Cat owners want a toy that runs away from the cat while they stay in their chair. The product is a remote-controlled toy mouse with a two-button handset, worked by one thumb. It is sold by a pet brand that has it made under contract, as a cheap impulse buy. It must look and feel like a small furred mouse with ears, eyes, whiskers and a tail.

The mouse has to dart straight ahead, and the owner must be able to turn it away from walls and furniture. It will run under sofas and out of sight. Cats will pounce on it, pin it down with the button still pressed, and pull at whatever sticks out. Hair must stay out of the drive. It is used indoors on hard floors, in short sessions.

Both units run on standard alkaline round cells from any supermarket. Doors over the cells must need a tool, and no loose screw may be left on the floor when one is open. The remote link must need no licence in Europe and North America.

| Target | Limit |
|---|---|
| Yearly volume | 300,000 sets |
| Mouse without tail | at most 145 x 75 x 65 mm |
| Mouse with cells | at most 140 g |
| Handset body | at most 130 x 55 x 35 mm |
| Speed on a level hard floor, fresh cells | at least 0.6 m/s |
| Turning radius | at most 250 mm |
| Sharpest turn at full speed | stays upright |
| Control range indoors | at least 7 m |
| Running time on one set of mouse cells | at least 1 h |
| Cat standing on the mouse | 50 N, no damage |
| Pull on ears, eyes, nose and tail | 50 N each |
| Mouse pinned with a button held | no overheating |
| Cost | low, decisive in every choice |

---

**What the cat does to it**

Three cases size the mouse. Running free, it weighs 0.12 kg x 9.81 = 1.18 N and should reach 0.75 m/s in about half a second, which takes 0.12 x 1.5 = 0.18 N. Stood on, it takes 50 N through either axle. Pinned with the button held, its motor stalls, so the electronics must end the stall.

**Two buttons, yet it must turn**

Two commands give ahead and one other. If the other is "back in an arc", the owner can point the mouse anywhere.

| Choice | Options | Verdict |
|---|---|---|
| Turning | Two motors, one per wheel | Needs a second gear train and driver too. The second motor adds 16 g, to 136 g before its gears |
| | Coil that steers the nose wheel | Needs a second driver and more current |
| | **Nose axle that swings by itself on reversing** | No added motor or electronics |
| Mouse cells | Three AA | 69 g against 34.5 g: the mouse passes 150 g |
| | **Three AAA** | 4.5 V; an hour at 0.3 A asks 300 mAh, within an alkaline AAA's usual capacity |
| Link | Infrared | Lost under a sofa |
| | **27 MHz radio** | Needs no line of sight; costs a wire antenna |

**Nose wheel that steers itself**

A 12 mm rubber wheel is fast on a 2 mm steel axle. One end turns in an acetal swivel 5 mm left of centre; the other rolls under a fixed pad. Going ahead, pad friction carries the free end back to a stop. Reversing carries it forward to a stop at 22 degrees. With a 72.5 mm wheelbase the backing radius is 72.5 / tan 22° = 179 mm.

Drag also pulls the axle's swivel end aft by about 0.17 mm of play. The rear stop therefore lies 1 degree aft, so that the axle runs square.

**Drive under a 22 mm tyre**

A size 130 motor lies across the body, above and just ahead of the axle. At 0.3 A it is expected to give 0.56 mN·m at 9,000 rpm. One gear stage of 13.8 to 1 on an 11-tooth, module 0.4 pinion would need a wheel 61 mm across. Two stages, 11 to 40 and 10 to 38, give the same ratio, and the largest gear is 16.5 mm across.

| Rear axle | Working | Result |
|---|---|---|
| Speed | 9,000 / 13.82 = 651 rpm on a 22 mm tyre | 0.75 m/s |
| Torque, running | 0.56 x 13.8 x 0.9² | about 6.2 mN·m, or 0.56 N at the floor |
| Torque, stalled | 1.8 x 13.8 x 0.9² | 20 mN·m, or 1.8 N |

Running push is three times the 0.18 N for acceleration. Stall push exceeds the mouse's weight, so a free mouse spins its tyres; only a pinned one stalls. On fresh cells the circuit then draws about 0.8 A, and a resettable fuse that trips by 0.6 A ends it. With cells worn to 1 V each it draws only about 0.8 x 3 / 4.5 = 0.53 A, which may not trip the fuse.

The rear axle is 2 mm steel in greased chassis slots. With 25 N on each wheel, 4.85 mm outside the bearing's middle, bending is 25 x 4.85 / 0.785 = 154 MPa. A 1.5 mm axle would see 366 MPa, too near yield for cheap drawn wire, which is 350 MPa or a little more. The nose axle, with all 50 N on its wheel, sees about 170 MPa.

**Where everything lies**

The cell bay fills the belly between the axles, with the heaviest load low. The 35 x 32 mm receiver lies above it. The motor's underside clears the bay roof by 1.9 mm. A level seam 17.5 mm above the floor parts a furred shell from a black chassis, which carries all the works, so the drive can be run before the shell goes on.

**Pieces, materials and processes**

At 300,000 a year, moulds and stamping dies pay for themselves.

| Pieces | Material | Process and what it asks |
|---|---|---|
| Body shell | ABS, flocked | Injection moulded; slanting ear and eye holes drilled in a jig; seats masked before flocking |
| Chassis, gearbox cover, retainer, doors, handset shells, buttons, slider, eyes | ABS | Injection moulded; housing walls 1.7 mm, 0.7° draft |
| Hubs | ABS, painted silver | Injection moulded; bore masked |
| Ears | PVC | Injection moulded; pegs heat-staked |
| Nose with whiskers, tail | TPU | Injection moulded; the nose's mould parts through the whiskers, so it needs no slides |
| Pinion, axle gear, swivel | Acetal | Injection moulded |
| Compound gear | PA6 | Injection moulded; runs against acetal |
| Axles, gear pin | Steel C10C | Cut from wire and pointed; axles upset and knurled |
| Tyres, nose wheel | Natural rubber | Compression moulded |
| Cell contacts | Steel DC01, nickel plated | Stamped |
| Contact springs, antenna | Spring steel | Coiled; bent |
| Boards | FR4 | Etched and soldered |
| Label | PET | Die cut |

The nose has a single 2 mm whisker a side, set clear of the snout. A 0.8 mm whisker has 0.5 mm² of section and would not hold a 50 N pull, and a cat may swallow what it tears off; three a side would run together if thickened. At 2 mm the pull makes 50 / 3.14 = 16 MPa, well within the 40 MPa or so of a hard TPU.

Bought: motor, slide switch, two tact switches, capacitor, keyed plugs and sockets, and 15 identical 2 x 6 screws. Each door has a waisted 2 x 10 screw. The door's 1.7 mm hole passes the 1.4 mm waist but not the 2 mm thread, so the screw stays with the door.

**A handset for one thumb**

Two AA cells in the grip give 3 V. The buttons stand 13.8 mm apart on the round head, each over a 1.6 N tact switch, with 0.65 mm of travel. Raised arrows tell them apart. Along the grip the cell bay and skin are one wall, which saves thin mould blades behind the finger scallops. The antenna is 0.6 mm spring wire, with a loop to guard its tip.

**Wires**

In the mouse, cell and switch leads share one four-way plug and the motor has a two-way plug. The slide switch only grounds a transistor's gate, so it carries 0.5 mA rather than motor current. The receiving antenna is pressed into two forks on the gearbox cover. In the handset the cell leads have slack, so its halves can lie side by side while they are plugged in.

**Order of assembly and service**

1. Push contacts and switch into the chassis; bend the contacts' tags over the bay roof.
2. Lay in the wheeled axle, then gears and motor together; screw the gearbox cover down.
3. Lay in the nose axle, swivel and retainer; screw down.
4. Fit the receiver, plugs and antenna lead, and tune.
5. Stake ears and eyes, press in the tail, glue the nose, lower the shell, and drive three screws from below.
6. Load the cells, hook in the door, drive its screw.
7. Build the handset from its front shell backward; stick the label on last.

The user opens only the cell doors. Removing three screws frees the shell for repair.

**Check against the brief**

| Target | Verdict |
|---|---|
| 300,000 a year | To be tested on the line: moulds and dies suit it, but masking, flocking and coil tuning are slow steps |
| Mouse size | Met: about 131 x 64 x 59 mm with its pile, within 145 x 75 x 65 mm |
| Mouse mass | Met: about 120 g with cells, against 140 g |
| Handset size | Met: 115 x 49 x 29 mm over antenna boss and buttons, within 130 x 55 x 35 mm |
| Speed | To be tested; 0.75 m/s by calculation |
| Turning radius | To be tested; 179 mm by geometry, widened by scrub of the solid rear axle |
| Stays upright | To be tested. The turn asks 0.75² / (0.179 x 9.81) = 0.32 g; tipping is estimated at 0.71 g |
| Range 7 m, licence-free link | To be tested on built boards |
| Running time | To be tested |
| 50 N standing load | To be tested; the axles hold a centred load, at 170 MPa or less, but an off-centre one (309 MPa with all 50 N on one rear wheel), the plastic bearings and the screw bosses need proof |
| 50 N pull | To be tested on ears, eyes, nose and tail, and on the whiskers, which see 16 MPa by calculation |
| Pinned mouse | To be tested; the fuse should trip on fresh cells, but for worn ones the receiver must also cut the motor when a button is held too long |
| Tool-only doors, no loose screw | Met: a cross-recessed screw holds each door, whose 1.7 mm hole keeps back the 2 mm thread |
| Hair in the drive | To be tested; the gears are covered, but the axle exits have no seals and the nose wheel's window is open; felt rings or guards must be added if hair winds in |
| Low cost | Not costed; parts, moulds and labour must be priced before release |

Weak spots, the first two still to be mended:

- At the motor's no-load speed the backing turn is estimated at 0.69 g, almost the tipping limit. The receiver must hold reverse speed down.
- Running current can reach the fuse's 0.3 A holding value, so it may stop a running mouse. It needs a fuse that holds more, yet trips below the 0.8 A stall.
- The blister under the axle gear clears the floor by only 2 mm, so thick carpet is out.

design.py (build123d, millimetres) builds the pieces and their assembly, and ends with product, the parts list, where each made piece names the folder of its shop programs. Its other words: bodies: what moves as one, the first standing still; joins: how the copies of a body hold; joints: a tree, each at 0 in the pose drawn; holds_by: the pair that keeps a setting, or hand, or load; flexible: thin and springy; stops: copies that meet at the end of a range; couples: gears, screws, belts and cables; followers: pushed along until they touch; rolls: how it runs on the floor; cables: drawn only; order: each copy with the way it comes from, and how far; show: about six seconds of the product at work; set: formed after fitting; along: threaded on before the wire is fixed; beside: lies by the product; yearly: how many are made in a year; spec: the ratings, loads, sizes and flows of such a product; drives: what moves each axis. Part 1 of 2:

FILE: design.py
"""Radio-controlled toy mouse with its two-button handset. The mouse is drawn with x to its nose and its origin under the rear axle, and stands facing -y."""

import functools
import math
from bisect import bisect
from collections import namedtuple
from itertools import accumulate

from build123d import *


# Mouldings
WALL = 1.7
RIB = 1.3
DRAFT = 0.7
LIP_HIGH, LIP_OUT, LIP_PLAY = 1.0, 0.9, 0.1  # step joint at both seams
SCREW_D, SCREW_L, SCREW_HEAD = 2, 6, 3.8  # one thread-forming screw for all but the doors
PILOT_D, PILOT_DEEP, CLEAR_D, BOSS_D, WELL_D = 1.6, 5.5, 2.2, 4, 4.4

# Body: x, half width at the seam, height of the back, height of the belly, fullness of the back, fullness of the belly
SEAM, SOLE, BELLY = 17.5, 11.3, 3.5
ROWS = [
    (-27, 4, 24.5, 13.5, 2.2, 2.4),
    (-25.5, 9.5, 31, 10.5, 2.2, 2.5),
    (-22, 16, 39.5, 7.5, 2.2, 2.8),
    (-17, 21, 46.5, 5, 2.25, 3.1),
    (-11, 24.3, 52, 3.3, 2.25, 3.4),
    (-2, 26.5, 56.5, 2.5, 2.25, 3.6),
    (8, 27.3, 58, 2.5, 2.25, 3.6),
    (19, 26.8, 57, 2.5, 2.2, 3.6),
    (31, 25.6, 53.3, 2.5, 2.2, 3.6),
    (42, 24, 48.5, 2.5, 2.2, 3.8),
    (50, 22.4, 45, 2.5, 2.2, 4),
    (55, 21.4, 43.8, 2.5, 2.15, 4.2),
    (62, 21.9, 45.3, 2.5, 2.2, 4),
    (69, 20.5, 44.8, 3, 2.15, 3.3),
    (75, 17.8, 41, 5, 2.05, 2.8),
    (80, 15, 33.8, 7.5, 2, 2.6),
    (87, 12.2, 29.6, 10, 2.1, 2.4),
    (94, 9.4, 26.2, 12, 2.1, 2.3),
    (98, 6.6, 23.6, 13.6, 2.1, 2.2),
    (99.5, 4, 21.6, 15, 2.1, 2.2),
]
RUMP, SNOUT = ROWS[0][0], ROWS[-1][0]

# Rounded swellings, on the left side: middle of the base, tip, half length, half width, heading, fullness
Lobe = namedtuple("Lobe", "foot tip long wide heading full")
LIMBS = [
    Lobe((-0.5, 20, SOLE), (0.5, 17, 44), 15.5, 9.2, 0, 2.4),  # haunch
    Lobe((9.5, 25.5, SOLE), (10.5, 26, 22.8), 9.5, 6, 0, 2.4),  # hind paw
    Lobe((47.3, 20.5, SOLE), (50, 18, 37.5), 7, 6.7, 90, 2.8),  # foreleg
    Lobe((54.3, 22, SOLE), (56, 22, 20), 9.6, 5.2, -12, 2.5),  # forepaw
]
LEG_BLEND, PAW_BLENDS, PILE = 1.5, (1.5, 2), 0.5  # PILE: length of the flock that stands on the skin
TOES, TOE_WIDE, TOE_DEEP = (30, 60), 0.9, 0.5  # creases between the toes
SKIRT_X, SKIRT_SLOPE, PAW_GAP = -5, 35, 0.2  # behind the wheel the haunch rises to the seam
JAW = Lobe((72.5, 0, 16), (74, 0, 2.9), 16, 15.5, 0, 2.9)
INCISOR = Lobe((91.3, 1.2, 12.6), (89, 1.2, 5.5), 3.2, 1.5, 0, 2.1)
BODY_SCREWS, TOWER_TOP = [(66.5, 12.5), (66.5, -12.5), (-16.5, 0)], 28

# Ears, eyes, nose and tail
EAR_AT, EAR_YAW, EAR_LEAN, EAR_RIM_TILT = (58.3, 10.1, 51), 28, 19, 38
EAR_LONG, EAR_WIDE, EAR_DEEP, EAR_WALL, EAR_RIBS = 8.1, 6.5, 5.8, 1.5, (-44, -22, 0, 22, 44)
EYE_AT, EYE_YAW, EYE_LEAN, EYE_D = (79.5, 7.7, 32.3), 42, 52, 5.6
EAR_STALK, EAR_STALK_D = 10.8, 4.1
PEG_D, PEG_HOLE_D, PEG_GRIP, STAKE_D, STAKE_HIGH = 3, 3.1, 2.6, 4.4, 1  # pegs, heat-staked inside the shell
NOSE_D, NOSE_NECK, NOSE_FLANGE = 6.6, 2.6, 4.6  # neck and flange
WHISKER_D, WHISKER = 2, [(2.2, 1.2), (-1.2, 10.5), (-10, 15.5)]  # thick enough for a cat's pull, and clear of the snout's pile
TAIL_LONG, TAIL_ROOT, TAIL_TIP, TAIL_PITCH, TAIL_RIB = 150, 5.4, 2.5, 2, 0.3
TAIL_CURVE, TAIL_DROOP = 320, 17
TAIL_NECK, TAIL_FLANGE, TAIL_PINCH = 4, 8, 0.4  # the notch pinches the soft neck
NECK_LONG, FLANGE_THICK = WALL + 0.2, 2.2

# Rear wheels
TYRE_D, TYRE_WIDE, TYRE_Y, HUB_D, HUB_LIP, SPOKES = 22, 6.5, 18, 15, 0.7, 6
AXLE_D, AXLE_LONG, AXLE_Z, PIN_POINT = 2, 47, TYRE_D / 2, 0.2
GEAR_SEAT_D, GEAR_SEAT_LONG = 2.6, 2  # upset band under the axle gear
GRIP, HUB_GRIP = 0.04, 0.03  # interference of acetal and of ABS on a shaft, before the knurl that stands proud of it
TYRE_STRETCH, RUN, SNUG = 0.6, 0.2, 0.06  # on the diameter: of a tyre, of a running fit, of a seat that only locates
TREAD_PITCH, TREAD_GROOVE, ARCH_X, ARCH_Y = 2.2, 0.7, 12, 17.5

# Gear train: two spur stages, 11 to 40 and 10 to 38 teeth, 13.8 to 1
MODULE, PINION, WHEEL, SMALL, LARGE, SHIFT, BACKLASH = 0.4, 11, 40, 10, 38, 0.4, 0.08
IDLER_CENTRES, MOTOR_CENTRES, IDLER_ANGLE, MOTOR_ANGLE = MODULE * (SMALL + LARGE) / 2, MODULE * (PINION + WHEEL) / 2, 68, 41
IDLER_X, IDLER_Z = IDLER_CENTRES * math.cos(math.radians(IDLER_ANGLE)), AXLE_Z + IDLER_CENTRES * math.sin(math.radians(IDLER_ANGLE))
MOTOR_X, DECK = IDLER_X + MOTOR_CENTRES * math.cos(math.radians(MOTOR_ANGLE)), IDLER_Z + MOTOR_CENTRES * math.sin(math.radians(MOTOR_ANGLE))
PINION_WIDE, WHEEL_WIDE, COMPOUND_LONG, AXLE_GEAR_WIDE = 3, 1.8, 5.6, 2.2
GEAR_HUB_D, PINION_CAP, THRUST_BOSS = 4.4, 1, 0.5
DIMPLE_AT, DIMPLE_D, DIMPLE_DEEP = (3.2, 0), 2.6, 0.6  # round the compound gear's gate
CAN_D, CAN_FLATS, CAN_LONG, CAN_BOSS, SHAFT_LONG, MOTOR_Y, TAG_X, TAG_Z = 20.1, 15.1, 25, 6.15, 9.4, 7.5, 7, 2  # size 130 motor
CASE_X, CASE_Y, CASE_PAD = (-8.7, 15.8), (9.2, 16.1), 15.4  # inside of the gear case
GEAR_Y, AXLE_GEAR_Y, PIN_Y, PIN_D, PIN_LONG, PIN_RUN = 9.5, 12.3, 7.7, 1.5, 8.8, 0.15
PINION_BORE = MOTOR_Y + SHAFT_LONG - GEAR_Y
COVER_SCREWS, SADDLES = [(-4, -14.4), (-13.5, 12.5), (20.6, 12.5), (32.8, -18.1)], (-15.6, 4.2)  # the last screw holds the switch down

# Nose wheel, fast on an axle that turns in a swivel at one end and rolls under a pad at the other, mounting
NOSE_WHEEL_D, NOSE_WHEEL_WIDE, NOSE_HUB_LONG, NOSE_WHEEL_GRIP, FRONT_X = 12, 3, 3.8, 0.3, 72.5
COLLAR_D, COLLAR_LONG = 3, 0.5  # the wheel is pressed up to this collar
PIVOT_Y, FRONT_AXLE_LONG, FRONT_REACH, SWING, WINDOW_R = 5, 12.5, 11.8, 22, 9.4
SWIVEL_R, SWIVEL_TOP, SWIVEL_PLAY = 2.2, 8, 0.17
LAG = round(math.degrees(math.atan(SWIVEL_PLAY / WINDOW_R)), 1)  # drag pulls the swivel aft by its play; the rear stop lies as far aft, so the axle runs square
FRONT_Z, RETAINER_Z, RETAINER_SCREWS = NOSE_WHEEL_D / 2, 13.5, [(75, 10.2), (75, -10.2)]

# Power switch SS-12D00 and receiver
SWITCH_AT, SWITCH_SIZE, SWITCH_PIN_PITCH, THROW, KNOB, KNOB_LONG = (25.5, -20, 9.3), (8.6, 3.7, 3.5), 2.5, 2, 1.5, 3
SLIDER_LONG, SLIDER_WIDE, SLIDER_FLANGE, SLIDER_BOTTOM, SLIDER_SEAT = 3.6, 3.3, 4.9, 3.3, 7.6
BOARD_THICK, RECEIVER_AT, RECEIVER_SIZE = 1.2, (44, 1.5, 22.5), (35, 32)
RECEIVER_SCREW, RECEIVER_PEG, RECEIVER_RESTS, WIRE_HOLE = (12.5, 0), (-14.8, 0), [(-9, -8.5), (6, -12.5), (0, 12.5)], 0.75
RECEIVER_PADS = {"aerial": (15.3, -8), "aerial end": (15.3, 13)}
LEAD_D, LEAD_BEND, AERIAL_LEAD_D, FORKS_Y, FORK_Z, FORK_DEEP = 0.9, 3.1, 1.1, (12.5, -3), 41, 2.4  # two forks on the gearbox cover grip the antenna lead

# Keyed plugs and their sockets, JST PH. A socket's origin is the middle of its row of pins.
Socket = namedtuple("Socket", "place ways")
PH_PITCH, PH_END, PH_SIDES, PH_HIGH, PH_FLOOR, PH_WALL, PH_MATED, PH_PIN, PH_TAIL = 2, 1.95, (-2.8, 1.7), 6, 1.2, 0.5, 8, 0.5, 3.4
SUPPLY_SOCKET = Socket(Pos(-1.5, -12.2, BOARD_THICK), 4)
MOTOR_SOCKET = Socket(Pos(-14.4, -9, BOARD_THICK) * Rot(0, 0, 90), 2)
SENDER_SOCKET = Socket(Pos(-11.4, -11.8, 0) * Rot(0, 180, 0), 2)  # on the board's rear face, which lies open once the board is screwed in

# Cell bays. A bay's x runs along the cells from the screw end, its z inward from the skin.
DOOR, STRIP, PIP_D, PIP_HIGH, PLATE_WIDE, PLATE_FOOT, PLATE_ABOVE, TAG_WIDE = 1.5, 0.4, 2, 0.6, 9, 2.9, 4.3, 2.6
PLATE_CORNER, TAG_BEND, TAG_LEG, CRADLE_X, CRADLE_PLAY = 0.4, 0.3, 2.6, 6.5, 0.1
SPRING_D, SPRING_WIRE, SPRING_FITTED, SPRING_FREE = 4.2, 0.4, 3.2, 6.5  # it stands round a pip, and bears within the flat minus contact of an IEC R03 cell
DOOR_EAR_X, DOOR_EAR_D, DOOR_EAR_HIGH, DOOR_SEAT, TAB_WIDE = -5, 6.4, 3, 1.8, 4.5
DOOR_SCREW_L, WAIST_D, WAIST_LONG, KEEPER_D = 10, 1.4, 5, 1.7  # the door's hole passes its screw's waist, but not the thread


class Bay(namedtuple("Bay", "cell long button count pitch bevel")):
    axis = property(lambda b: DOOR + 0.25 + b.cell / 2)
    roof = property(lambda b: b.axis + b.cell / 2 + 0.25)
    span = property(lambda b: b.long + 2 * STRIP + PIP_HIGH + SPRING_FITTED)
    half = property(lambda b: b.count * b.pitch / 2 + 0.2)
    crease = property(lambda b: b.roof + RIB - TAG_BEND - b.axis)  # where a contact's tag starts to bend, above the cells' axis
    lanes = property(lambda b: [(k - (b.count - 1) / 2) * b.pitch for k in range(b.count)])


AAA = Bay(10.3, 44.3, 3.7, 3, 10.8, 0.4)  # IEC R03
AA = Bay(14.3, 50.3, 5.1, 2, 14.6, 4)  # IEC R6
BELLY_BAY = Pos(13.3, 0, BELLY)
BAY_TOP = BELLY + AAA.roof + RIB

# Handset, drawn lying on its back: y runs up from its foot, z forward from the seam
HANDSET_AT, HANDSET_YAW = (69, -64, 0), -41
FACE, BACK, BEZEL, PANEL = 9, -15, 12.3, 11.5
HEAD = [(16.4, 58), (17.1, 65), (20, 71.5), (23.4, 79.3), (24.7, 88.3), (23.1, 96.4), (18.4, 102.3), (10, 105.9), (0, 107)]
SPINE = [(11, 0), (15.7, 2.2), (17.5, 8), (17.4, 20), (17, 33), (16.6, 47)]
SCALLOPS = [(-16.5, 52), (-17.5, 46.6), (-18.7, 42.4), (-17.3, 37.7), (-16.5, 32.5), (-17.4, 27.8), (-18.7, 23.8), (-17.4, 19.9), (-16.7, 16),
            (-17.7, 11.4), (-19.4, 6.8), (-19.6, 3.2), (-18.2, 0.8), (-15.5, 0)]
BEZEL_FOOT = [(4.2, 65.6), (7.6, 60.6), (14.3, 66.3), (18.3, 72.4), (21.6, 79.8), (22.8, 88.2), (21.4, 95.6), (17.3, 100.7), (9.6, 104), (0, 105.1)]
BEZEL_RIM = [(4.8, 67.6), (7.6, 63.6), (11.6, 67.6), (14.8, 72.6), (17.2, 79.3), (18, 86.5), (16.8, 92.6), (13.4, 96.4), (7.5, 98.1), (0, 98.5)]
KNURL_PITCH, KNURL_HIGH = 2, 0.2
GROOVES = [[(-17, 58.7), (1, 53.6), (17, 44.7)], [(-17, 56.8), (3.5, 38.5), (17.6, 12)], [(-17, 55), (-10.4, 30), (-19.8, 3.5)]]
GROOVE_WIDE, GROOVE_DEEP = 0.8, 0.4
LABEL = [(-15.2, 5.5), (12, 5.5), (4.6, 31), (-8.6, 46.6), (-7.7, 26)]
LABEL_THICK, LABEL_RECESS, LABEL_PLAY, BEAD_WIDE, BEAD_HIGH = 0.2, 0.3, 0.4, 1.2, 0.4
BUTTONS, BUTTON_D, BUTTON_TOP = [(-6.9, 86), (6.9, 86)], 8.6, 14.2  # reverse and forward
BUTTON_RING_D, BUTTON_RING_HIGH, ARROW, ARROW_HIGH = 10.6, 0.4, [(0.7, -2.4), (0.7, 0), (1.8, 0), (0, 2.6)], 0.15
KEY_LONG, KEY_WIDE, KEY_DEEP = 5, 1.1, 2.2  # a rib between the buttons keeps their arrows upright
MAST = [(3.5, 105.6), (3.5, 111), (2.6, 111.3), (2.5, 115)]  # stepped antenna boss: radius, height
AERIAL_D, AERIAL_TOP, AERIAL_BEND, AERIAL_LOOP, AERIAL_FOOT = 0.6, 243, 1.2, 1.8, 3.6
HEAD_SCREWS, GRIP_SCREW, GRIP_SEAT = [(-19.6, 88), (19.6, 88)], (0, 22), 0.7
WEB_Y, WEB_TOP = (9, 48), -2  # along the grip the cell bay and the skin are one wall
SENDER_AT, SENDER_SIZE, SENDER_SCREWS = (0, 86, 1.2), (30, 30), [(-11.5, 11), (11.5, -11)]
SENDER_PADS = {"aerial": (0, 12.5)}
TACT, TACT_BASE, TACT_HIGH, TACT_TRAVEL, BUTTON_PLAY = 6, 3.5, 4.3, 0.25, 0.4  # 6 x 6 tact switch, and the free play over it
BUTTON_TRAVEL = BUTTON_PLAY + TACT_TRAVEL
HANDSET_BAY = Pos(0, 4.8 + AA.span, BACK) * Rot(0, 0, -90)
HANDSET = Pos(*HANDSET_AT) * Rot(0, 0, HANDSET_YAW) * Rot(90, 0, 0)


# Drafted features

def block(x0, x1, y0, y1, z0, z1):
    """A rib, pad or pocket with these sizes at z0, drafted toward z1."""
    with BuildPart() as part:
        with BuildSketch(Plane.XY.offset(z0)):
            with Locations(((x0 + x1) / 2, (y0 + y1) / 2)):
                Rectangle(abs(x1 - x0), abs(y1 - y0))
        extrude(amount=z1 - z0, taper=DRAFT)
    return part.part


def post(at, d, root, tip):
    """A boss or cored hole, d across at its tip and drafted toward its root."""
    with BuildPart() as part:
        with BuildSketch(Plane.XZ):
            Polygon((0, root), (d / 2 + abs(tip - root) * math.tan(math.radians(DRAFT)), root), (d / 2, tip), (0, tip), align=None)
        revolve(axis=Axis.Z)
    return part.part.moved(Pos(*at))


def pilot(at, mouth, way):
    """The cored hole of a thread-forming screw that runs up (1) or down (-1) from its mouth."""
    return post(at, PILOT_D - 0.1, mouth - 0.1 * way, mouth + PILOT_DEEP * way)


def well(at, skin, seat):
    """The well in which a screw's head sinks to its seat, and the hole above it."""
    return [post(at, WELL_D, skin, seat), post(at, CLEAR_D, seat - 0.1, seat + RIB)]


def across(y, x=0, z=0):
    """The upright plane at y, its normal to the left."""
    return Plane((x, y, z), x_dir=(1, 0, 0), z_dir=(0, 1, 0))


# Sculpted surfaces

def blend(knots, values, s):
    """A smooth curve through the values that never overshoots them."""
    rates = [(b - a) / (q - p) for a, b, p, q in zip(values, values[1:], knots, knots[1:])]
    slopes = [rates[0], *(2 * p * q / (p + q) if p * q > 0 else 0 for p, q in zip(rates, rates[1:])), rates[-1]]
    k = min(max(bisect(knots, s) - 1, 0), len(rates) - 1)
    h = knots[k + 1] - knots[k]
    t = (s - knots[k]) / h
    return (1 - t) ** 2 * ((1 + 2 * t) * values[k] + t * h * slopes[k]) + t * t * ((3 - 2 * t) * values[k + 1] + (t - 1) * h * slopes[k + 1])


@functools.cache
def stations(side, wall, count=44):
    """Sections of the back (1) or belly (-1), a wall inside the skin: x, half width, height, fullness. They crowd at both ends."""
    middle, reach = (RUMP + SNOUT) / 2, (SNOUT - RUMP) / 2 + 0.5
    angle = lambda x: math.acos(max(-1, min(1, (middle - x) / reach)))
    knots = [angle(row[0]) for row in ROWS]
    wide, high, full = zip(*[(r[1], r[2] - SEAM, r[4]) if side > 0 else (r[1], SEAM - r[3], r[5]) for r in ROWS])
    turns = [k * math.pi / 24 for k in range(-12, 13)]
    inner = lambda sizes, x: min(blend(knots, sizes, angle(x + wall * math.sin(t))) - wall * math.cos(t) for t in turns)
    shrink = 1 - 2 * wall / (SNOUT - RUMP)
    places = [middle - shrink * reach * math.cos(knots[0] + (knots[-1] - knots[0]) * k / count) for k in range(count + 1)]
    return [(x, inner(wide, x), inner(high, x), blend(knots, full, angle(x))) for x in places]


def arch(x, half, high, full):
    """One section: a superelliptic arch on the seam, leaning in for draft."""
    lean = 0.03 * abs(high)
    turns = [k * math.pi / 400 for k in range(401)]
    rise = [0, *(math.sin(t) ** (2 / full) for t in turns[1:-1]), 0]
    fine = [Vector(x, (half - lean * r) * math.copysign(abs(math.cos(t)) ** (2 / full), math.cos(t)), SEAM + high * r) for t, r in zip(turns, rise)]
    run = [0, *accumulate((b - a).length for a, b in zip(fine, fine[1:]))]
    spots = [(bisect(run, s := run[-1] * k / 12) - 1, s) for k in range(1, 12)]
    points = [fine[0], *(fine[i] + (fine[i + 1] - fine[i]) * ((s - run[i]) / (run[i + 1] - run[i])) for i, s in spots), fine[-1]]
    ways = [Vector(0, -lean, way * high).normalized() * (run[-1] / 12) for way in (1, -1)]
    return Wire([Edge.make_spline(points, ways, parameters=list(range(13)), scale=False), Edge.make_line(fine[-1], fine[0])])


@functools.cache
def hull(side, wall=0):
    """The solid back (1) or belly (-1), a wall inside the skin."""
    return Solid.make_loft([arch(x, half, side * high, full) for x, half, high, full in stations(side, wall)])


def inset(points, by):
    """The points of an anticlockwise curve, moved inward."""
    points = [Vector(p) for p in points]
    ahead = [(b - a).normalized() for a, b in zip(points, points[1:])]
    ways = [(a + b).normalized() for a, b in zip([ahead[0], *ahead], [*ahead, ahead[-1]])]
    return [p + Vector(-w.Y, w.X) * by for p, w in zip(points, ways)]


def seam_line(by, z):
    """The body's outline at the seam, moved inward and laid at height z."""
    right = [Vector(x, -half, z) for x, half, *_ in stations(1, by)] if by > 0 else inset([(x, -half, z) for x, half, *_ in stations(1, 0)], by)
    left = [Vector(p.X, -p.Y, z) for p in reversed(right)]
    steps = list(range(len(right)))
    return Wire([Edge.make_spline(right, parameters=steps), Edge.make_line(right[-1], left[0]), Edge.make_spline(left, parameters=steps), Edge.make_line(left[-1], right[0])])


def lobe(sizes, side=1, wall=0):
    """A rounded swelling lofted through ellipses that never overhang their base."""
    foot, tip = (Vector(x, side * y, z) for x, y, z in (sizes.foot, sizes.tip))
    high = tip.Z - foot.Z - math.copysign(wall, tip.Z - foot.Z)
    heading = Vector(1, 0, 0).rotate(Axis.Z, side * sizes.heading)
    rings = []
    for k in range(14):
        turn = k / 13.9 * math.pi / 2
        radius = (math.sin(turn) ** sizes.full + math.cos(turn) ** sizes.full) ** (-1 / sizes.full)
        up, size = radius * math.sin(turn), radius * math.cos(turn) * (1 - 0.09 * math.sin(turn))
        middle = foot + (tip - foot) * (1 - size)
        plane = Plane((middle.X, middle.Y, foot.Z + high * up), x_dir=heading, z_dir=(0, 0, 1))
        rings.append(Wire.make_ellipse((sizes.long - wall) * size, (sizes.wide - wall) * size, plane))
    return Solid.make_loft(rings)


def limbs(wall=0):
    return [lobe(sizes, side, wall) for sizes in LIMBS for side in (1, -1)]


def toe_creases(paw, side):
    """Creases that run up a paw from its sole and fade out."""
    x, y, z = paw.foot
    with BuildPart() as part:
        for angle in TOES:
            add(Pos(x, side * y) * Rot(0, 0, side * (paw.heading + angle)) * block(paw.wide - 1.2, paw.long + 1, -TOE_WIDE / 2 - 0.1, TOE_WIDE / 2 + 0.1, paw.tip[2], z - 1))
        add(lobe(paw._replace(foot=(x, y, z - 1.5), tip=(*paw.tip[:2], paw.tip[2] + 2), long=paw.long - TOE_DEEP, wide=paw.wide - TOE_DEEP), side), mode=Mode.SUBTRACT)
    return part.part


def blended(base, swellings, radius, above):
    """Swellings on a base, with a cove where they meet it above a height."""
    with BuildPart() as part:
        add(base)
        add(swellings)
        fillet([edge for edge in new_edges(base, *swellings, combined=part.part) if (edge @ 0.5).Z > above + 0.1], radius)
    return part.part


def coat():
    """The solid back: each paw runs into its leg, and the legs into the body."""
    legs = [blended(lobe(leg, side), [lobe(paw, side)], radius, SOLE) for side in (1, -1) for leg, paw, radius in zip(LIMBS[::2], LIMBS[1::2], PAW_BLENDS)]
    return blended(hull(1), legs, LEG_BLEND, SEAM)


@functools.cache
def tub(wall=0):
    """The solid belly with its lower jaw and flat underside, a wall inside the skin."""
    with BuildPart() as part:
        add(hull(-1, wall))
        add(lobe(JAW, wall=wall))
        split(bisect_by=Plane.XY.offset(BELLY + wall), keep=Keep.TOP)
    return part.part


def on_head(at, yaw, lean, side):
    """The place of an ear or eye, its z along the peg."""
    return Pos(at[0], side * at[1], at[2]) * Rot(0, 0, side * yaw) * Rot(0, lean, 0)


EARS = [on_head(EAR_AT, EAR_YAW, EAR_LEAN, side) for side in (-1, 1)]
EYES = [on_head(EYE_AT, EYE_YAW, EYE_LEAN, side) for side in (-1, 1)]
PEG_SEATS = [*[(ear * Pos(0, 0, -EAR_STALK), EAR_STALK_D + 0.3, 25, 7.5) for ear in EARS], *[(eye, EYE_D + 0.1, 60, 2.5) for eye in EYES]]  # place, diameter, flare, height


# Cell bays, their doors and contacts

def contact_places(bay):
    """Each contact plate: whether it stands at the far end, and the lanes that it serves."""
    near = [bay.lanes[:1], bay.lanes[1:]]
    far = [bay.lanes[:2], bay.lanes[2:]]
    return [(end, lanes) for end, groups in enumerate((near, far)) for lanes in groups if lanes]


def facing(bay, end, y):
    """A place on the cells' axis at one end of the bay, its z into the bay and its y toward the roof."""
    way = -1 if end else 1
    return Location(Plane((end * bay.span, y, bay.axis), x_dir=(0, way, 0), z_dir=(way, 0, 0)))


def plates(bay, count):
    return [facing(bay, end, sum(lanes) / count) for end, lanes in contact_places(bay) if len(lanes) == count]


def springs(bay):
    return [facing(bay, 1 - k % 2, y) * Pos(0, 0, STRIP) for k, y in enumerate(bay.lanes)]


def cells(bay):
    return [place * Pos(0, 0, SPRING_FITTED) for place in springs(bay)]


def vault(x0, x1, half, z0, z1, bevel):
    """A drafted box whose long upper edges are bevelled."""
    with BuildPart() as part:
        for z, off in ((z0, 0), (z1 - bevel, 0), (z1, bevel)):
            draft = (z - z0) * math.tan(math.radians(DRAFT))
            with BuildSketch(Plane.XY.offset(z)):
                with Locations(((x0 + x1) / 2, 0)):
                    Rectangle(x1 - x0 - 2 * draft, 2 * (half - draft - off))
        loft(ruled=True)
    return part.part


def bay_walls(bay):
    """The closed box of a bay, with the pad and boss of its door's screw."""
    ear = (DOOR_EAR_X, 0)
    return [vault(-RIB - 0.1, bay.span + RIB + 0.1, bay.half + RIB, 0.5, bay.roof + RIB, bay.bevel * 1.2),
            post(ear, DOOR_EAR_D + 0.4 + 2 * RIB, 0.5, DOOR_EAR_HIGH + RIB), post(ear, BOSS_D + 0.3, 0.5, DOOR_SEAT + WAIST_LONG + PILOT_DEEP + 1)]


def cradles(bay):
    """Two ribs across the roof, hollowed for the cells."""
    with BuildPart() as part:
        add([block(x - 0.5, x + 0.5, -bay.half - 1, bay.half + 1, bay.roof + 0.2, bay.axis + 3.4) for x in (CRADLE_X, bay.span - CRADLE_X)])
        with BuildSketch(Plane.YZ):
            with Locations(*[(y, bay.axis) for y in bay.lanes]):
                Circle(bay.cell / 2 + CRADLE_PLAY)
        extrude(amount=bay.span, mode=Mode.SUBTRACT)
    return part.part


def bay_pockets(bay):
    """All that is cored from the door's side: the room, the door's seat, the contacts' slots, the windows of their tags and of the door's tabs."""
    lips, top = STRIP + 0.9, bay.axis + PLATE_ABOVE
    draft = (top + 1) * math.tan(math.radians(DRAFT))
    pockets = [vault(lips, bay.span - lips, bay.half, -1, bay.roof, bay.bevel) - cradles(bay), block(-0.15, bay.span + 0.15, -bay.half - 0.05, bay.half + 0.05, -1, DOOR),
               block(DOOR_EAR_X, 0.5, -DOOR_EAR_D / 2 + 0.1, DOOR_EAR_D / 2 - 0.1, -1, DOOR), post((DOOR_EAR_X, 0), DOOR_EAR_D + 0.3, -1, DOOR_EAR_HIGH),
               post((DOOR_EAR_X, 0), CLEAR_D, DOOR_EAR_HIGH - 0.1, DOOR_SEAT + WAIST_LONG), pilot((DOOR_EAR_X, 0), DOOR_SEAT + WAIST_LONG, 1)]
    for end, lanes in contact_places(bay):
        x = lambda depth: bay.span - depth if end else depth
        y0, y1 = lanes[0] - PLATE_WIDE / 2, lanes[-1] + PLATE_WIDE / 2
        pockets += [block(x(-draft), x(STRIP + 0.04 + draft), y0 - draft, y1 + draft, -1, top), block(x(0.2), x(lips + 1), y0 + 0.6, y1 - 0.6, -1, top - 0.02)]
        tag = lanes[-1] if end else lanes[0]
        pockets.append(block(x(-draft - 0.15), x(lips + 0.55), tag - TAG_WIDE / 2 - 0.4, tag + TAG_WIDE / 2 + 0.4, DOOR - 0.1, bay.roof + RIB))
    return pockets + [block(bay.span - 1.8, bay.span + RIB + 0.25, y - TAB_WIDE / 2 - 0.25, y + TAB_WIDE / 2 + 0.25, -1, WALL + 1.25) for y in (-bay.pitch / 2, bay.pitch / 2)]


def bay_dividers(bay):
    return [block(8, bay.span - 8, y - 0.55, y + 0.55, bay.roof + 0.2, bay.axis + 2.6) for y in (a + bay.pitch / 2 for a in bay.lanes[:-1])]


def door(bay):
    with BuildPart() as part:
        with BuildSketch():
            with Locations((bay.span / 2, 0)):
                RectangleRounded(bay.span - 0.2, 2 * bay.half - 0.3, 0.5)
            with Locations((DOOR_EAR_X / 2, 0)):
                Rectangle(1 - DOOR_EAR_X, DOOR_EAR_D - 0.6)
        extrude(amount=DOOR)
        with BuildSketch():  # ear for the screw
            with Locations((DOOR_EAR_X, 0)):
                Circle(DOOR_EAR_D / 2)
        extrude(amount=DOOR_EAR_HIGH)
        with Locations(Plane((DOOR_EAR_X, 0, 0), z_dir=(0, 0, -1))):
            CounterBoreHole(KEEPER_D / 2, SCREW_HEAD / 2 + 0.2, DOOR_SEAT)
        with BuildSketch(Plane.XZ, mode=Mode.PRIVATE) as tab:  # two tabs that hook over the floor
            Polygon(*[(bay.span + x, z) for x, z in ((-1.2, 0), (1.2, 0), (1.2, WALL + 0.1), (2.6, WALL + 0.1), (2.6, WALL + 0.8), (2.2, WALL + 1.1), (-0.2, WALL + 1.1), (-1.2, DOOR))], align=None)
        for y in (-bay.pitch / 2, bay.pitch / 2):
            extrude(tab.sketch.moved(Pos(0, y, 0)), amount=TAB_WIDE / 2, both=True)
        with BuildSketch():  # pads that back up the near contacts, as the tabs do the far ones
            with Locations(*[(0.1 + RIB / 2, y) for y in bay.lanes]):
                Rectangle(RIB, TAB_WIDE)
        extrude(amount=PLATE_FOOT - 0.1)
    return part.part


def contact_outline(bay, count):
    """The flat of a contact, a terminal or a bridge between two cells, with its tag over the first cell."""
    half, x = (PLATE_WIDE + (count - 1) * bay.pitch) / 2, (1 - count) * bay.pitch / 2
    tip = bay.crease + math.pi / 2 * (TAG_BEND + STRIP / 2) + TAG_LEG
    tag = [(x + TAG_WIDE / 2, PLATE_ABOVE), (x + TAG_WIDE / 2, tip), (x - TAG_WIDE / 2, tip), (x - TAG_WIDE / 2, PLATE_ABOVE)]
    return [(-half, PLATE_FOOT - bay.axis), (half, PLATE_FOOT - bay.axis), (half, PLATE_ABOVE), *tag, (-half, PLATE_ABOVE)]


def contact(bay, count, bent=True):
    """After fitting, its tag is bent down on the bay's roof, which locks it in; a terminal's lead is soldered there."""
    with BuildPart() as part:
        with BuildSketch() as flat:
            Polygon(*contact_outline(bay, count), align=None)
            fillet(flat.vertices(), PLATE_CORNER)
        extrude(amount=STRIP)
        if bent:
            split(bisect_by=across(bay.crease), keep=Keep.BOTTOM)
            revolve(part.faces().sort_by(Axis.Y)[-1], Axis((0, bay.crease, STRIP + TAG_BEND), (1, 0, 0)), 90)
            extrude(part.faces().sort_by(Axis.Z)[-1], amount=TAG_LEG)
            fillet(part.edges().filter_by(Axis.Y).group_by(Axis.Z)[-1], PLATE_CORNER)
        for z, mode in ((STRIP, Mode.ADD), (0, Mode.SUBTRACT)):  # an embossed pip for each cell
            with BuildSketch(Plane.XY.offset(z)):
                with GridLocations(bay.pitch, 0, count, 1):
                    Circle(PIP_D / 2 + PIP_HIGH)
            extrude(amount=PIP_HIGH, taper=45, mode=mode)
    return part.part


def cell(bay):
    with BuildPart() as part:
        with BuildSketch():
            Circle(bay.cell / 2)
        extrude(amount=bay.long - 1.2)
        chamfer(part.edges().filter_by(GeomType.CIRCLE), 0.4)
        with BuildSketch():
            Circle(bay.button / 2)
        extrude(amount=bay.long)
    return part.part


def make_cell_door():
    return door(AAA)


def make_handset_door():
    return door(AA)


def make_aaa_terminal():
    return contact(AAA, 1)


def make_aaa_bridge():
    return contact(AAA, 2)


def make_aa_terminal():
    return contact(AA, 1)


def make_aa_bridge():
    return contact(AA, 2)


def make_aaa_cell():
    return cell(AAA)


def make_aa_cell():
    return cell(AA)


def make_contact_spring():
    with BuildPart() as part:
        with BuildSketch():
            Circle(SPRING_D / 2)
            Circle(SPRING_D / 2 - SPRING_WIRE, mode=Mode.SUBTRACT)
        extrude(amount=SPRING_FITTED)
    return part.part


# The mouse's skin

def below_seam(gap=PAW_GAP):
    """The room of the chassis between the paws, and the slope of the haunches behind the wheels."""
    with BuildPart() as skirt:
        with BuildSketch(Plane.XZ):
            back = SKIRT_X - (SEAM - SOLE) / math.tan(math.radians(SKIRT_SLOPE))
            Polygon((SKIRT_X, SOLE), (back, SEAM), (RUMP - 3, SEAM), (RUMP - 3, SOLE - 1), (SKIRT_X, SOLE - 1), align=None)
        extrude(amount=35, both=True)
    return [Solid.make_loft([seam_line(-gap - 0.15, SOLE - 1), seam_line(-gap, SEAM)], ruled=True), skirt.part]


def neck(d):
    """The section of a neck: round above and square below, so that it can't turn in its notch."""
    with BuildSketch() as section:
        Rectangle(d, d)
        fillet(section.vertices().group_by(Axis.Y)[-1], d / 2 - 0.1)
    return section.sketch


def neck_notches():
    """Notches for the necks of tail and nose, open to the seam by a lead-in: the tail's pinches it, the nose's leaves room for glue."""
    notches = []
    for x, d, wide in ((RUMP - 0.5, TAIL_NECK, TAIL_NECK - TAIL_PINCH), (SNOUT - WALL - 0.5, NOSE_NECK, NOSE_NECK + 0.1)):
        with BuildPart() as notch:
            with BuildSketch(Plane.YZ.offset(x)) as section:
                side = [(wide / 2 + 0.6, SEAM - 0.5), (wide / 2, SEAM + 0.5), (wide / 2, SEAM + d + 0.03)]
                Polygon(*side, *[(-y, z) for y, z in reversed(side)], align=None)
                fillet(section.vertices().group_by(Axis.Y)[-1], wide / 2 - 0.1)
            extrude(amount=WALL + 1)
        notches.append(notch.part)
    return notches


def spot(d, flare, high):
    """A flat seat, flared so widely that it draws with the shell."""
    with BuildPart() as part:
        with BuildSketch():
            Circle(d / 2)
        extrude(amount=high, taper=-flare)
    return part.part


def shell_moulding():
    with BuildPart() as bosses:
        add([post(at, BOSS_D, 47, TOWER_TOP) for at in BODY_SCREWS])
        add([place * Pos(0, 0, -PEG_GRIP) * spot(STAKE_D + 0.6, flare, high) for place, _, flare, high in PEG_SEATS])
        add(hull(1, WALL / 2), mode=Mode.INTERSECT)
        add([pilot(at, TOWER_TOP, 1) for at in BODY_SCREWS], mode=Mode.SUBTRACT)
    with BuildPart() as part:
        add(coat())
        add([toe_creases(paw, side) for paw in LIMBS[1::2] for side in (1, -1)], mode=Mode.SUBTRACT)
        for room in (hull(1, WALL), *limbs(WALL), *below_seam()):
            add(room, mode=Mode.SUBTRACT)
        extrude(Face(seam_line(LIP_OUT - LIP_PLAY, SEAM - 1)), amount=1 + LIP_HIGH + LIP_PLAY, dir=(0, 0, 1), mode=Mode.SUBTRACT)
        add(bosses.part)
        add(neck_notches() + [place * spot(*sizes) for place, *sizes in PEG_SEATS], mode=Mode.SUBTRACT)
    return part.part


def make_body_shell():
    with BuildPart() as part:
        add(shell_moulding())
        with Locations(*[place for place, *_ in PEG_SEATS]):
            Hole(PEG_HOLE_D / 2, PEG_GRIP + 1)
    return part.part


def dish(size, deep, rise=0):
    """An ear's funnel under its slanting rim; every ring is centred on the peg."""
    rings = []
    for share, z in ((1, rise), (0.92, -0.3 * deep), (0.73, -0.62 * deep), (0.47, -0.87 * deep), (0.22, -deep)):
        plane = Plane(Pos(0, 0, z) * Rot(0, EAR_RIM_TILT, 0))
        rings.append(Wire.make_ellipse((EAR_LONG - size) * share, (EAR_WIDE - size) * share, plane))
    return Solid.make_loft(rings)


def peg(staked):
    """A peg below its shoulder: with its head, or as moulded, longer by the head's volume."""
    with BuildPart() as part:
        with BuildSketch():
            Circle(PEG_D / 2)
        extrude(amount=-PEG_GRIP - STAKE_HIGH * (1 if staked else (STAKE_D / PEG_D) ** 2))
        if staked:
            with BuildSketch(Plane.XY.offset(-PEG_GRIP)):
                Circle(STAKE_D / 2)
            extrude(amount=-STAKE_HIGH)
        chamfer(part.edges().group_by(Axis.Z)[0], 0.3)
    return part.part


def make_ear(staked=True):
    with BuildPart() as ribs:
        with BuildSketch(Plane.XY.offset(-EAR_DEEP)):
            for angle in EAR_RIBS:
                with PolarLocations(4.8, 1, 180 + angle):
                    Rectangle(5.6, 0.6)
        extrude(amount=2 * EAR_DEEP)
        add(dish(EAR_WALL / 2, EAR_DEEP - 0.8, -1.2), mode=Mode.INTERSECT)
        add(dish(EAR_WALL + 0.4, EAR_DEEP - 2.2, 0.3), mode=Mode.SUBTRACT)
    with BuildPart() as part:
        add(dish(0, EAR_DEEP))
        add(post((0, 0), EAR_STALK_D, -2.5, -EAR_STALK))
        add(Pos(0, 0, -EAR_STALK) * peg(staked))
        add(dish(EAR_WALL, EAR_DEEP - 1.7, 0.1), mode=Mode.SUBTRACT)
        add(ribs.part)
    return part.part


def make_eye(staked=True):
    with BuildPart() as part:
        with BuildSketch(Plane.XZ):
            with BuildLine():
                Polyline((0, EYE_D / 2), (0, 0), (EYE_D / 2, 0))
                CenterArc((0, 0), EYE_D / 2, 0, 90)
            make_face()
        revolve(axis=Axis.Z)
        add(peg(staked))
    return part.part


def make_nose():
    """The nose along z from the snout's tip, with one whisker a side that sweeps back. Its mould parts through both whiskers."""
    with BuildPart() as part:
        with BuildSketch(Plane.XZ):
            with BuildLine():
                back = -NECK_LONG - FLANGE_THICK
                Polyline((0, 4), (0, back), (NOSE_FLANGE / 2 - 0.3, back), (NOSE_FLANGE / 2, -NECK_LONG), (0.5, -NECK_LONG), (0.5, 0), (NOSE_D / 2, 0), (NOSE_D / 2, 0.7))
                CenterArc((0, 0.7), NOSE_D / 2, 0, 90)
            make_face()
        revolve(axis=Axis.Z)
        extrude(neck(NOSE_NECK), amount=-NECK_LONG)
        path = Edge.make_three_point_arc(*[(r, 0, z) for z, r in WHISKER])
        with BuildSketch(Plane(path @ 0, z_dir=path % 0)):
            Circle(WHISKER_D / 2)
        whisker = sweep(path=path, mode=Mode.PRIVATE)
        add([whisker.rotate(Axis.Z, turn) for turn in (0, 180)])
    return part.part


def make_tail():
    """The ringed tail, from its root along x, curving toward -y."""
    def ring(s, d):
        turn = max(s, 0) / TAIL_CURVE
        middle = (TAIL_CURVE * math.sin(turn) + min(s, 0), TAIL_CURVE * (math.cos(turn) - 1), 0)
        return Wire.make_circle(d / 2, Plane(middle, x_dir=(0, 0, 1), z_dir=(math.cos(turn), -math.sin(turn), 0)))

    steps = round(2 * TAIL_LONG / TAIL_PITCH)
    taper = lambda k: TAIL_TIP + (TAIL_ROOT - TAIL_TIP) * (1 - k / steps) ** 1.3
    rings = [ring(k * TAIL_PITCH / 2, taper(k) - k % 2 * 2 * TAIL_RIB * taper(k) / TAIL_ROOT) for k in range(steps + 1)]
    with BuildPart() as part:
        add(Solid.make_loft([*rings, ring(TAIL_LONG + 0.7, TAIL_TIP / 2)], ruled=True))
        extrude(Plane.YZ * neck(TAIL_NECK).rotate(Axis.Z, -TAIL_DROOP), amount=-NECK_LONG)
        with BuildSketch(Plane.YZ.offset(-NECK_LONG)):
            Circle(TAIL_FLANGE / 2)
        extrude(amount=-FLANGE_THICK)
    return part.part


# Chassis and drive

def shaft_slot(x, z, y0, y1, wide):
    """A slot from the deck down to a shaft, round at its bottom."""
    half = wide / 2
    top = half + (DECK + 1 - z) * math.tan(math.radians(DRAFT))
    with BuildPart() as part:
        with BuildSketch(Plane.XZ.offset(-y1)):
            with BuildLine():
                Polyline((x - half, z), (x - top, DECK + 1), (x + top, DECK + 1), (x + half, z))
                ThreePointArc((x + half, z), (x, z - half), (x - half, z))
            make_face()
        extrude(amount=y1 - y0)
    return part.part


def can_room(y0, y1, play):
    """The seat of a size 130 motor: round, with two flats."""
    with BuildPart() as part:
        with BuildSketch(across(y0, MOTOR_X, DECK)):
            Circle(CAN_D / 2 + play)
            Rectangle(2 * CAN_D, CAN_FLATS + 2 * play, mode=Mode.INTERSECT)
        extrude(amount=y1 - y0)
    return part.part


def motor_ways():
    """Seats for the motor's front bearing and room for the pinion's hub, on the split line of the gear case."""
    return [Solid.make_cylinder((CAN_BOSS + SNUG) / 2, 2.2, across(MOTOR_Y - 0.2, MOTOR_X, DECK)), Solid.make_cylinder(GEAR_HUB_D / 2 + 0.4, 4, across(CASE_PAD, MOTOR_X, DECK))]


def swept_by_axle(radius, half):
    """What a bar of that half width covers about the swivel as it swings, out to a radius."""
    with BuildSketch() as sector:
        Polygon(*[Vector(x, y).rotate(Axis.Z, turn) for x, y, turn in ((-half, 0, -LAG), (-half, -20, -LAG), (half, -20, SWING), (half, 0, SWING))], align=None)
        Circle(radius, mode=Mode.INTERSECT)
    return sector.sketch.moved(Pos(FRONT_X, PIVOT_Y))


def wheel_window():
    """The nose wheel's opening, which leaves a tongue under the swivel."""
    with BuildPart() as part:
        with BuildSketch(Plane.XY.offset(BELLY - 1)):
            add(swept_by_axle(WINDOW_R, NOSE_WHEEL_D / 2 + 0.5))
            with Locations((FRONT_X, PIVOT_Y)):
                Circle(SWIVEL_R + 0.1, mode=Mode.SUBTRACT)
            with Locations((FRONT_X, PIVOT_Y + 4.9)):
                Rectangle(20, 10, mode=Mode.SUBTRACT)
        extrude(amount=8, taper=-DRAFT)
    return part.part


def axle_track():
    """The swivel's seat and the track of the axle's free end: the rear wall is the straight-ahead stop, the front wall sets the turn."""
    with BuildPart() as part:
        with BuildSketch(Plane.XY.offset(FRONT_Z - AXLE_D / 2 - RUN)):
            add(swept_by_axle(FRONT_REACH + 0.3, AXLE_D / 2 + 0.02))
            with Locations((FRONT_X, PIVOT_Y)):
                Circle(SWIVEL_R + 0.4)
        extrude(amount=5, taper=-DRAFT)
    return part.part


def gear_trough():
    return Solid.make_cylinder(AXLE_Z - 2.9, AXLE_GEAR_WIDE + 1.3, across(AXLE_GEAR_Y - 0.7, 0, AXLE_Z))


def chassis_pockets():
    """All that is cored from below: wheel arches, cell bay, screw wells and the slider's slot."""
    x, y, _ = SWITCH_AT
    slot = (SLIDER_LONG + THROW) / 2 + 0.35
    arches = [block(-ARCH_X - 0.1, ARCH_X + 0.1, side * (ARCH_Y - 0.15), side * 40, 1, SEAM + 2) for side in (1, -1)]
    return (arches + [BELLY_BAY * pocket for pocket in bay_pockets(AAA)] + [hole for at in BODY_SCREWS for hole in well(at, 1, TOWER_TOP - RIB)]
            + [block(x - slot, x + slot, y - SLIDER_WIDE / 2 - 0.3, y + SLIDER_WIDE / 2 + 0.3, 2, SLIDER_SEAT)])


def chassis_inside():
    """Walls, ribs and bosses that stand in the tub."""
    floor, (sx, sy, sz), (long, wide, high) = BELLY + 0.5, SWITCH_AT, SWITCH_SIZE
    rx, ry, rz = RECEIVER_AT
    with BuildPart() as part:
        add([BELLY_BAY * wall for wall in bay_walls(AAA)])
        add(block(CASE_X[0] - RIB - 0.25, CASE_X[1] + RIB + 0.25, MOTOR_Y - 0.15, ARCH_Y + 0.2, floor, DECK))  # gear case
        add(block(-ARCH_X - 1, ARCH_X + 1, -ARCH_Y - 0.2, -CASE_Y[1] + 0.25, floor, SEAM + 1.2))  # right axle bearer
        add(block(-ARCH_X - 1, CASE_X[0], ARCH_Y + 0.2, CASE_Y[1] - 0.25, floor, SEAM))
        add([block(end * (ARCH_X - 0.2), end * (ARCH_X + RIB + 0.25), side * (CASE_Y[1] - 0.25), side * 30, floor, SEAM) for end in (1, -1) for side in (1, -1)])
        add([block(MOTOR_X - 10.2, MOTOR_X + 10.2, y - 0.8, y + 0.8, floor, DECK - 4.6) for y in SADDLES])
        add(block(ARCH_X + 0.5, ARCH_X + 5.5, MOTOR_Y - CAN_LONG + 0.1, MOTOR_Y - CAN_LONG - 1.9, floor, DECK - 5.4))  # end stop of the motor
        add([post(at, BOSS_D, floor, DECK) for at in COVER_SCREWS])
        add([block(x, wall, y - 0.8, y + 0.8, floor, DECK - 1) for (x, y), wall in zip(COVER_SCREWS[1:3], CASE_X)])  # ribs from two posts to the case
        add([post(at, WELL_D + 2 * RIB - 0.2, floor, TOWER_TOP) for at in BODY_SCREWS])
        add([post((rx + x, ry + y), BOSS_D, BAY_TOP - 0.5, rz) for x, y in (RECEIVER_SCREW, RECEIVER_PEG)])
        add([post((rx + x, ry + y), 2.4, BAY_TOP - 0.5, rz) for x, y in RECEIVER_RESTS])  # they take the push on the plugs
        add(post((rx + RECEIVER_PEG[0], ry + RECEIVER_PEG[1]), CLEAR_D - 0.2, rz, rz + BOARD_THICK + 0.6))
        add(block(sx - long / 2 - 1.4, sx + long / 2 + 1.4, sy - SLIDER_FLANGE / 2 - 1.5, -AAA.half - 0.5, floor, sz + high - 0.6))  # switch pocket
        add([post(at, BOSS_D, floor, RETAINER_Z) for at in RETAINER_SCREWS])
        add(block(FRONT_X - 2.6, FRONT_X + 7.8, PIVOT_Y - FRONT_REACH - 2, -3, floor, FRONT_Z + 2))  # track of the front axle
    return part.part

def make_chassis():
    (sx, sy, sz), (long, wide, high) = SWITCH_AT, SWITCH_SIZE
    with BuildPart() as room:  # what may stand inside, clear of the shell
        add(tub(WALL / 2))
        extrude(Face(seam_line(WALL + 0.3, SEAM)), amount=DECK, dir=(0, 0, 1))
    with BuildPart() as inside:
        add(chassis_inside())
        add(room.part, mode=Mode.INTERSECT)
    with BuildPart() as lip:
        extrude(Face(seam_line(LIP_OUT, SEAM)), amount=LIP_HIGH, dir=(0, 0, 1))
        extrude(tub(WALL).faces().filter_by(Plane.XY).sort_by(Axis.Z)[-1], amount=LIP_HIGH, dir=(0, 0, 1), mode=Mode.SUBTRACT)
        add([block(x - 3, x + 3, -4.5, 4.5, SEAM - 1, SEAM + 2) for x in (RUMP, SNOUT)], mode=Mode.SUBTRACT)
    with BuildPart() as part:
        add(tub())
        for side in (1, -1):
            add(lobe(INCISOR, side))
        with BuildSketch(across(GEAR_Y + 1, 0, AXLE_Z)):  # blister under the axle gear
            Circle(AXLE_Z - 2)
            with Locations((0, -2.5)):
                Rectangle(20, 18, mode=Mode.SUBTRACT)
        extrude(amount=CASE_Y[1] - GEAR_Y - 1)
        add(tub(WALL), mode=Mode.SUBTRACT)
        add(inside.part)
        add(lip.part)
        add(chassis_pockets(), mode=Mode.SUBTRACT)
        add([BELLY_BAY * rib for rib in bay_dividers(AAA)])
        # gear case
        add([block(CASE_X[0], ARCH_X, CASE_Y[0], CASE_Y[1], DECK, BELLY + WALL), block(CASE_X[0], CASE_X[1], CASE_Y[0], CASE_Y[1], DECK, BAY_TOP)], mode=Mode.SUBTRACT)
        add(block(-3, IDLER_X + 3, CASE_PAD - 0.25, CASE_Y[1] + 0.5, BELLY + 1, DECK))
        add(gear_trough(), mode=Mode.SUBTRACT)
        add([shaft_slot(0, AXLE_Z, -TYRE_Y, TYRE_Y, AXLE_D + RUN), shaft_slot(IDLER_X, IDLER_Z, MOTOR_Y - 0.5, PIN_Y + PIN_LONG + 0.1, PIN_D + SNUG)], mode=Mode.SUBTRACT)
        add([can_room(MOTOR_Y - CAN_LONG - RUN, MOTOR_Y, SNUG), *motor_ways()], mode=Mode.SUBTRACT)
        # switch and slider
        add([block(sx - long / 2 - 0.1, sx + long / 2 + 0.1, sy - wide / 2 - 0.1, sy + wide / 2 + 0.1, sz + high, sz),
             block(sx - long / 2 + 0.9, sx + long / 2 - 0.9, sy - SLIDER_FLANGE / 2 - 0.3, sy + SLIDER_FLANGE / 2 + 0.3, BAY_TOP + 0.2, SLIDER_SEAT)], mode=Mode.SUBTRACT)
        # front axle
        add([wheel_window(), axle_track()], mode=Mode.SUBTRACT)
        add([pilot(at, DECK, -1) for at in COVER_SCREWS] + [pilot(at, RETAINER_Z, -1) for at in RETAINER_SCREWS]
            + [pilot((RECEIVER_AT[0] + RECEIVER_SCREW[0], RECEIVER_AT[1] + RECEIVER_SCREW[1]), RECEIVER_AT[2], -1)], mode=Mode.SUBTRACT)
    return part.part


def cover_rooms():
    """The hollows of the gearbox cover, over gears and motor."""
    motor = can_room(-ARCH_Y - 2, CASE_Y[0], SNUG) & block(MOTOR_X - CAN_D, MOTOR_X + CAN_D, MOTOR_Y - CAN_LONG - 0.25, MOTOR_Y + 0.12, DECK - 0.1, DECK + CAN_D / 2)
    return [block(*CASE_X, *CASE_Y, DECK - 0.1, DECK + 3.6), motor, *motor_ways()]


def make_gearbox_cover():
    (sx, sy, sz), (long, wide, high) = SWITCH_AT, SWITCH_SIZE
    x0, x1, y1 = CASE_X[0] - RIB, CASE_X[1] + RIB, CASE_Y[1] + RIB
    with BuildPart() as hood:
        add(can_room(-TYRE_Y, CASE_Y[0] + 1, RIB))
        add(block(MOTOR_X - 13, MOTOR_X + 13, -y1, CASE_Y[0], DECK, DECK + 10), mode=Mode.INTERSECT)
    with BuildPart() as part:
        with BuildSketch(Plane.XY.offset(DECK)):
            right, rear, front, side = [x + math.copysign(3, x) for x, _ in COVER_SCREWS]
            near, far, outer = sx - long / 2, sx + long / 2, sy - wide / 2 - 0.35
            Polygon((x0, y1), (rear, y1 - 2), (rear, CASE_Y[0]), (x0, MOTOR_Y - 1), (right, -y1), (near, -y1), (near, outer), (far, outer), (side, sy - 0.5), (side, sy + 5),
                    (sx - 0.8, sy + 5), (sx - 0.8, MOTOR_Y), (front, y1 - 2), (x1, y1), align=None)
        extrude(amount=WALL)
        add(hood.part)
        add(block(x0, x1, MOTOR_Y + 0.1, y1, DECK, DECK + 3.6 + RIB))
        for y in FORKS_Y:
            add(block(MOTOR_X - 0.75, MOTOR_X + 0.75, y - 2, y + 2, DECK, FORK_Z + FORK_DEEP - AERIAL_LEAD_D / 2))
            slot = AERIAL_LEAD_D / 2 - 0.02
            add(block(MOTOR_X - 1, MOTOR_X + 1, y - slot, y + slot, FORK_Z + FORK_DEEP, FORK_Z - AERIAL_LEAD_D / 2), mode=Mode.SUBTRACT)
        add(cover_rooms(), mode=Mode.SUBTRACT)
        # fingers that close the slots over axle and gear pin; those over the axle carry the mouse
        for x, z, wide_slot, spans in ((0, AXLE_Z, AXLE_D + RUN, [(-y1, -CASE_PAD), (CASE_PAD, y1), (MOTOR_Y + 0.1, CASE_Y[0])]),
                                       (IDLER_X, IDLER_Z, PIN_D + SNUG, [(MOTOR_Y + 0.1, CASE_Y[0]), (CASE_PAD, PIN_Y + PIN_LONG)])):
            half = wide_slot / 2 - 0.15 + (DECK - z) * math.tan(math.radians(DRAFT))
            add([block(x - half, x + half, *span, DECK, z + wide_slot / 2 - 0.01) for span in spans])
        add(block(-3, IDLER_X + 3, CASE_PAD - 0.05, CASE_Y[1] + 0.3, DECK + 3.7, DECK))
        # an angle that stands on the switch, clear of its pins
        add([block(near, near + 1.4, outer, sy + wide / 2, DECK, sz + high + 0.03), block(near, far, outer, sy - 0.7, DECK, sz + high + 0.03)])
        with Locations(*[(x, y, DECK + WALL) for x, y in COVER_SCREWS]):
            Hole(CLEAR_D / 2, WALL)
    return part.part


def teeth(count, shift, thinner=0):
    """An involute spur gear's outline at 20 degrees, one tooth on x."""
    pitch, angle = MODULE * count / 2, math.radians(20)
    base, root, tip = pitch * math.cos(angle), pitch + MODULE * (shift - 1.25), pitch + MODULE * (shift + 1)
    involute = lambda a: math.tan(a) - a
    half = lambda r: (math.pi / 2 + 2 * shift * math.tan(angle)) / count - thinner / 2 / pitch + involute(angle) - involute(math.acos(min(base / r, 1)))
    at = lambda r, a: (r * math.cos(a), r * math.sin(a))
    start = max(base, root)
    with BuildSketch() as outline:
        with BuildLine():
            for k in range(count):
                a, step = 2 * math.pi * k / count, 2 * math.pi / count
                for side in (-1, 1):
                    ThreePointArc(*[at(r, a + side * half(r)) for r in (start, start + 0.45 * (tip - start), tip)])
                    Line(at(root, a + side * half(start)), at(start, a + side * half(start)))
                RadiusArc(at(tip, a - half(tip)), at(tip, a + half(tip)), -tip)
                RadiusArc(at(root, a + half(start)), at(root, a + step - half(start)), -root)
        make_face()
    return outline.sketch


def bore(d, z0, z1):
    """A bore with a lead-in at z0."""
    lead = math.copysign(0.25, z1 - z0)
    with BuildPart() as part:
        with BuildSketch(Plane.XZ):
            Polygon((0, z0), (d / 2 + 0.2, z0), (d / 2, z0 + lead), (d / 2, z1), (0, z1), align=None)
        revolve(axis=Axis.Z)
    return part.part


def make_pinion():
    """Its hub grips the shaft's knurled end and its cap stops on it; under the teeth the bore only locates, so their roots bear no hoop stress."""
    with BuildPart() as part:
        extrude(teeth(PINION, SHIFT), amount=PINION_WIDE)
        add(post((0, 0), GEAR_HUB_D - 0.1, PINION_WIDE, PINION_BORE + PINION_CAP))
        add([bore(AXLE_D + 0.02, 0, PINION_WIDE), bore(AXLE_D - GRIP, 0, PINION_BORE)], mode=Mode.SUBTRACT)
    return part.part


def make_compound_gear():
    """Its plain face runs on the wall of the gear case, so the gate's scar is sunk in a dimple."""
    with BuildPart() as part:
        extrude(teeth(WHEEL, -SHIFT, BACKLASH), amount=WHEEL_WIDE)
        extrude(teeth(SMALL, SHIFT), amount=COMPOUND_LONG)
        add([bore(PIN_D + PIN_RUN, 0, COMPOUND_LONG), post(DIMPLE_AT, DIMPLE_D, 0, DIMPLE_DEEP)], mode=Mode.SUBTRACT)
    return part.part


def make_axle_gear():
    """It passes freely over the hub's knurl, and the step in its bore stops on the axle's band. Its boss keeps the teeth off the case."""
    with BuildPart() as part:
        extrude(teeth(LARGE, -SHIFT, BACKLASH), amount=AXLE_GEAR_WIDE)
        add(post((0, 0), GEAR_HUB_D, AXLE_GEAR_WIDE, AXLE_GEAR_WIDE + THRUST_BOSS))
        add([bore(GEAR_SEAT_D - GRIP, 0, GEAR_SEAT_LONG), bore(AXLE_D + RUN, 0, AXLE_GEAR_WIDE + THRUST_BOSS)], mode=Mode.SUBTRACT)
    return part.part


def pin_profile(d, long, band=None):
    """Half the section of a pointed wire pin; band: diameter, start and length of what is upset on it."""
    r = d / 2
    upset = [(r, band[1]), (band[0] / 2, band[1]), (band[0] / 2, band[1] + band[2]), (r, band[1] + band[2])] if band else []
    return [(0, 0), (r - PIN_POINT, 0), (r, PIN_POINT), *upset, (r, long - PIN_POINT), (r - PIN_POINT, long), (0, long)]


REAR_AXLE = pin_profile(AXLE_D, AXLE_LONG, (GEAR_SEAT_D, AXLE_LONG / 2 + AXLE_GEAR_Y, GEAR_SEAT_LONG))
FRONT_AXLE = pin_profile(AXLE_D, FRONT_AXLE_LONG, (COLLAR_D, FRONT_REACH - PIVOT_Y + NOSE_HUB_LONG / 2, COLLAR_LONG))
GEAR_PIN = pin_profile(PIN_D, PIN_LONG)


def steel_pin(profile):
    with BuildPart() as part:
        with BuildSketch(Plane.XZ):
            Polygon(*profile, align=None)
        revolve(axis=Axis.Z)
    return part.part


def make_rear_axle():
    """Knurled under both hubs, and on the band that carries the gear."""
    return steel_pin(REAR_AXLE)


def make_gear_pin():
    return steel_pin(GEAR_PIN)


HUB_BOSS, HUB_WEB = 0.25, (4.9, 6.3)  # the boss stands proud of the tyre toward the chassis; the spokes lie between these heights


def make_hub():
    face = TYRE_WIDE + HUB_LIP
    with BuildPart() as part:
        with BuildSketch(Plane.XZ):
            rim = HUB_D / 2
            Polygon((0, -HUB_BOSS), (2.1, -HUB_BOSS), (2.2, HUB_WEB[0]), (rim - 1.3, HUB_WEB[0]), (rim - 1.2, 0), (rim - 0.3, 0), (rim - 0.06, 0.5), (rim, TYRE_WIDE), (rim + 0.5, TYRE_WIDE),
                    (rim + 0.4, face), (rim - 0.7, face), (rim - 2, HUB_WEB[1]), (2.8, HUB_WEB[1]), (1.2, face), (0, face), align=None)
        revolve(axis=Axis.Z)
        with BuildSketch(Plane.XY.offset(HUB_WEB[0])) as windows:
            with PolarLocations(0, SPOKES):
                Polygon((3.1, -0.55), (5.6, -1.7), (5.6, 1.7), (3.1, 0.55), align=None)
            fillet(windows.vertices(), 0.5)
        extrude(amount=3, mode=Mode.SUBTRACT)
        add(bore(AXLE_D - HUB_GRIP, -HUB_BOSS, AXLE_LONG / 2 - TYRE_Y), mode=Mode.SUBTRACT)
    return part.part


def make_tyre():
    with BuildPart() as part:
        with BuildSketch(Plane.XZ) as section:
            inner = (HUB_D - TYRE_STRETCH) / 2
            Polygon((inner, 0), (TYRE_D / 2, 0), (TYRE_D / 2, TYRE_WIDE), (inner, TYRE_WIDE), align=None)
            fillet(section.vertices().group_by(Axis.X)[-1], 1.3)
            with Locations((TYRE_D / 2, TYRE_WIDE / 2)), GridLocations(0, TREAD_PITCH, 1, 2):  # two grooves round the tread
                Circle(TREAD_GROOVE / 2, mode=Mode.SUBTRACT)
        revolve(axis=Axis.Z)
    return part.part


def make_nose_wheel():
    """Of rubber, so that it grips well enough to drag the solid rear axle round."""
    with BuildPart() as part:
        with BuildSketch():
            Circle(NOSE_WHEEL_D / 2)
        extrude(amount=NOSE_WHEEL_WIDE / 2, both=True)
        fillet(part.edges().filter_by(GeomType.CIRCLE), 1.1)
        with BuildSketch():
            Circle(2.2)
        extrude(amount=NOSE_HUB_LONG / 2, both=True, taper=1)
        add(bore(AXLE_D - NOSE_WHEEL_GRIP, -NOSE_HUB_LONG / 2, NOSE_HUB_LONG / 2), mode=Mode.SUBTRACT)
    return part.part


def make_front_axle():
    """Knurled under the wheel."""
    return steel_pin(FRONT_AXLE)


SWIVEL_FOOT = FRONT_Z - AXLE_D / 2
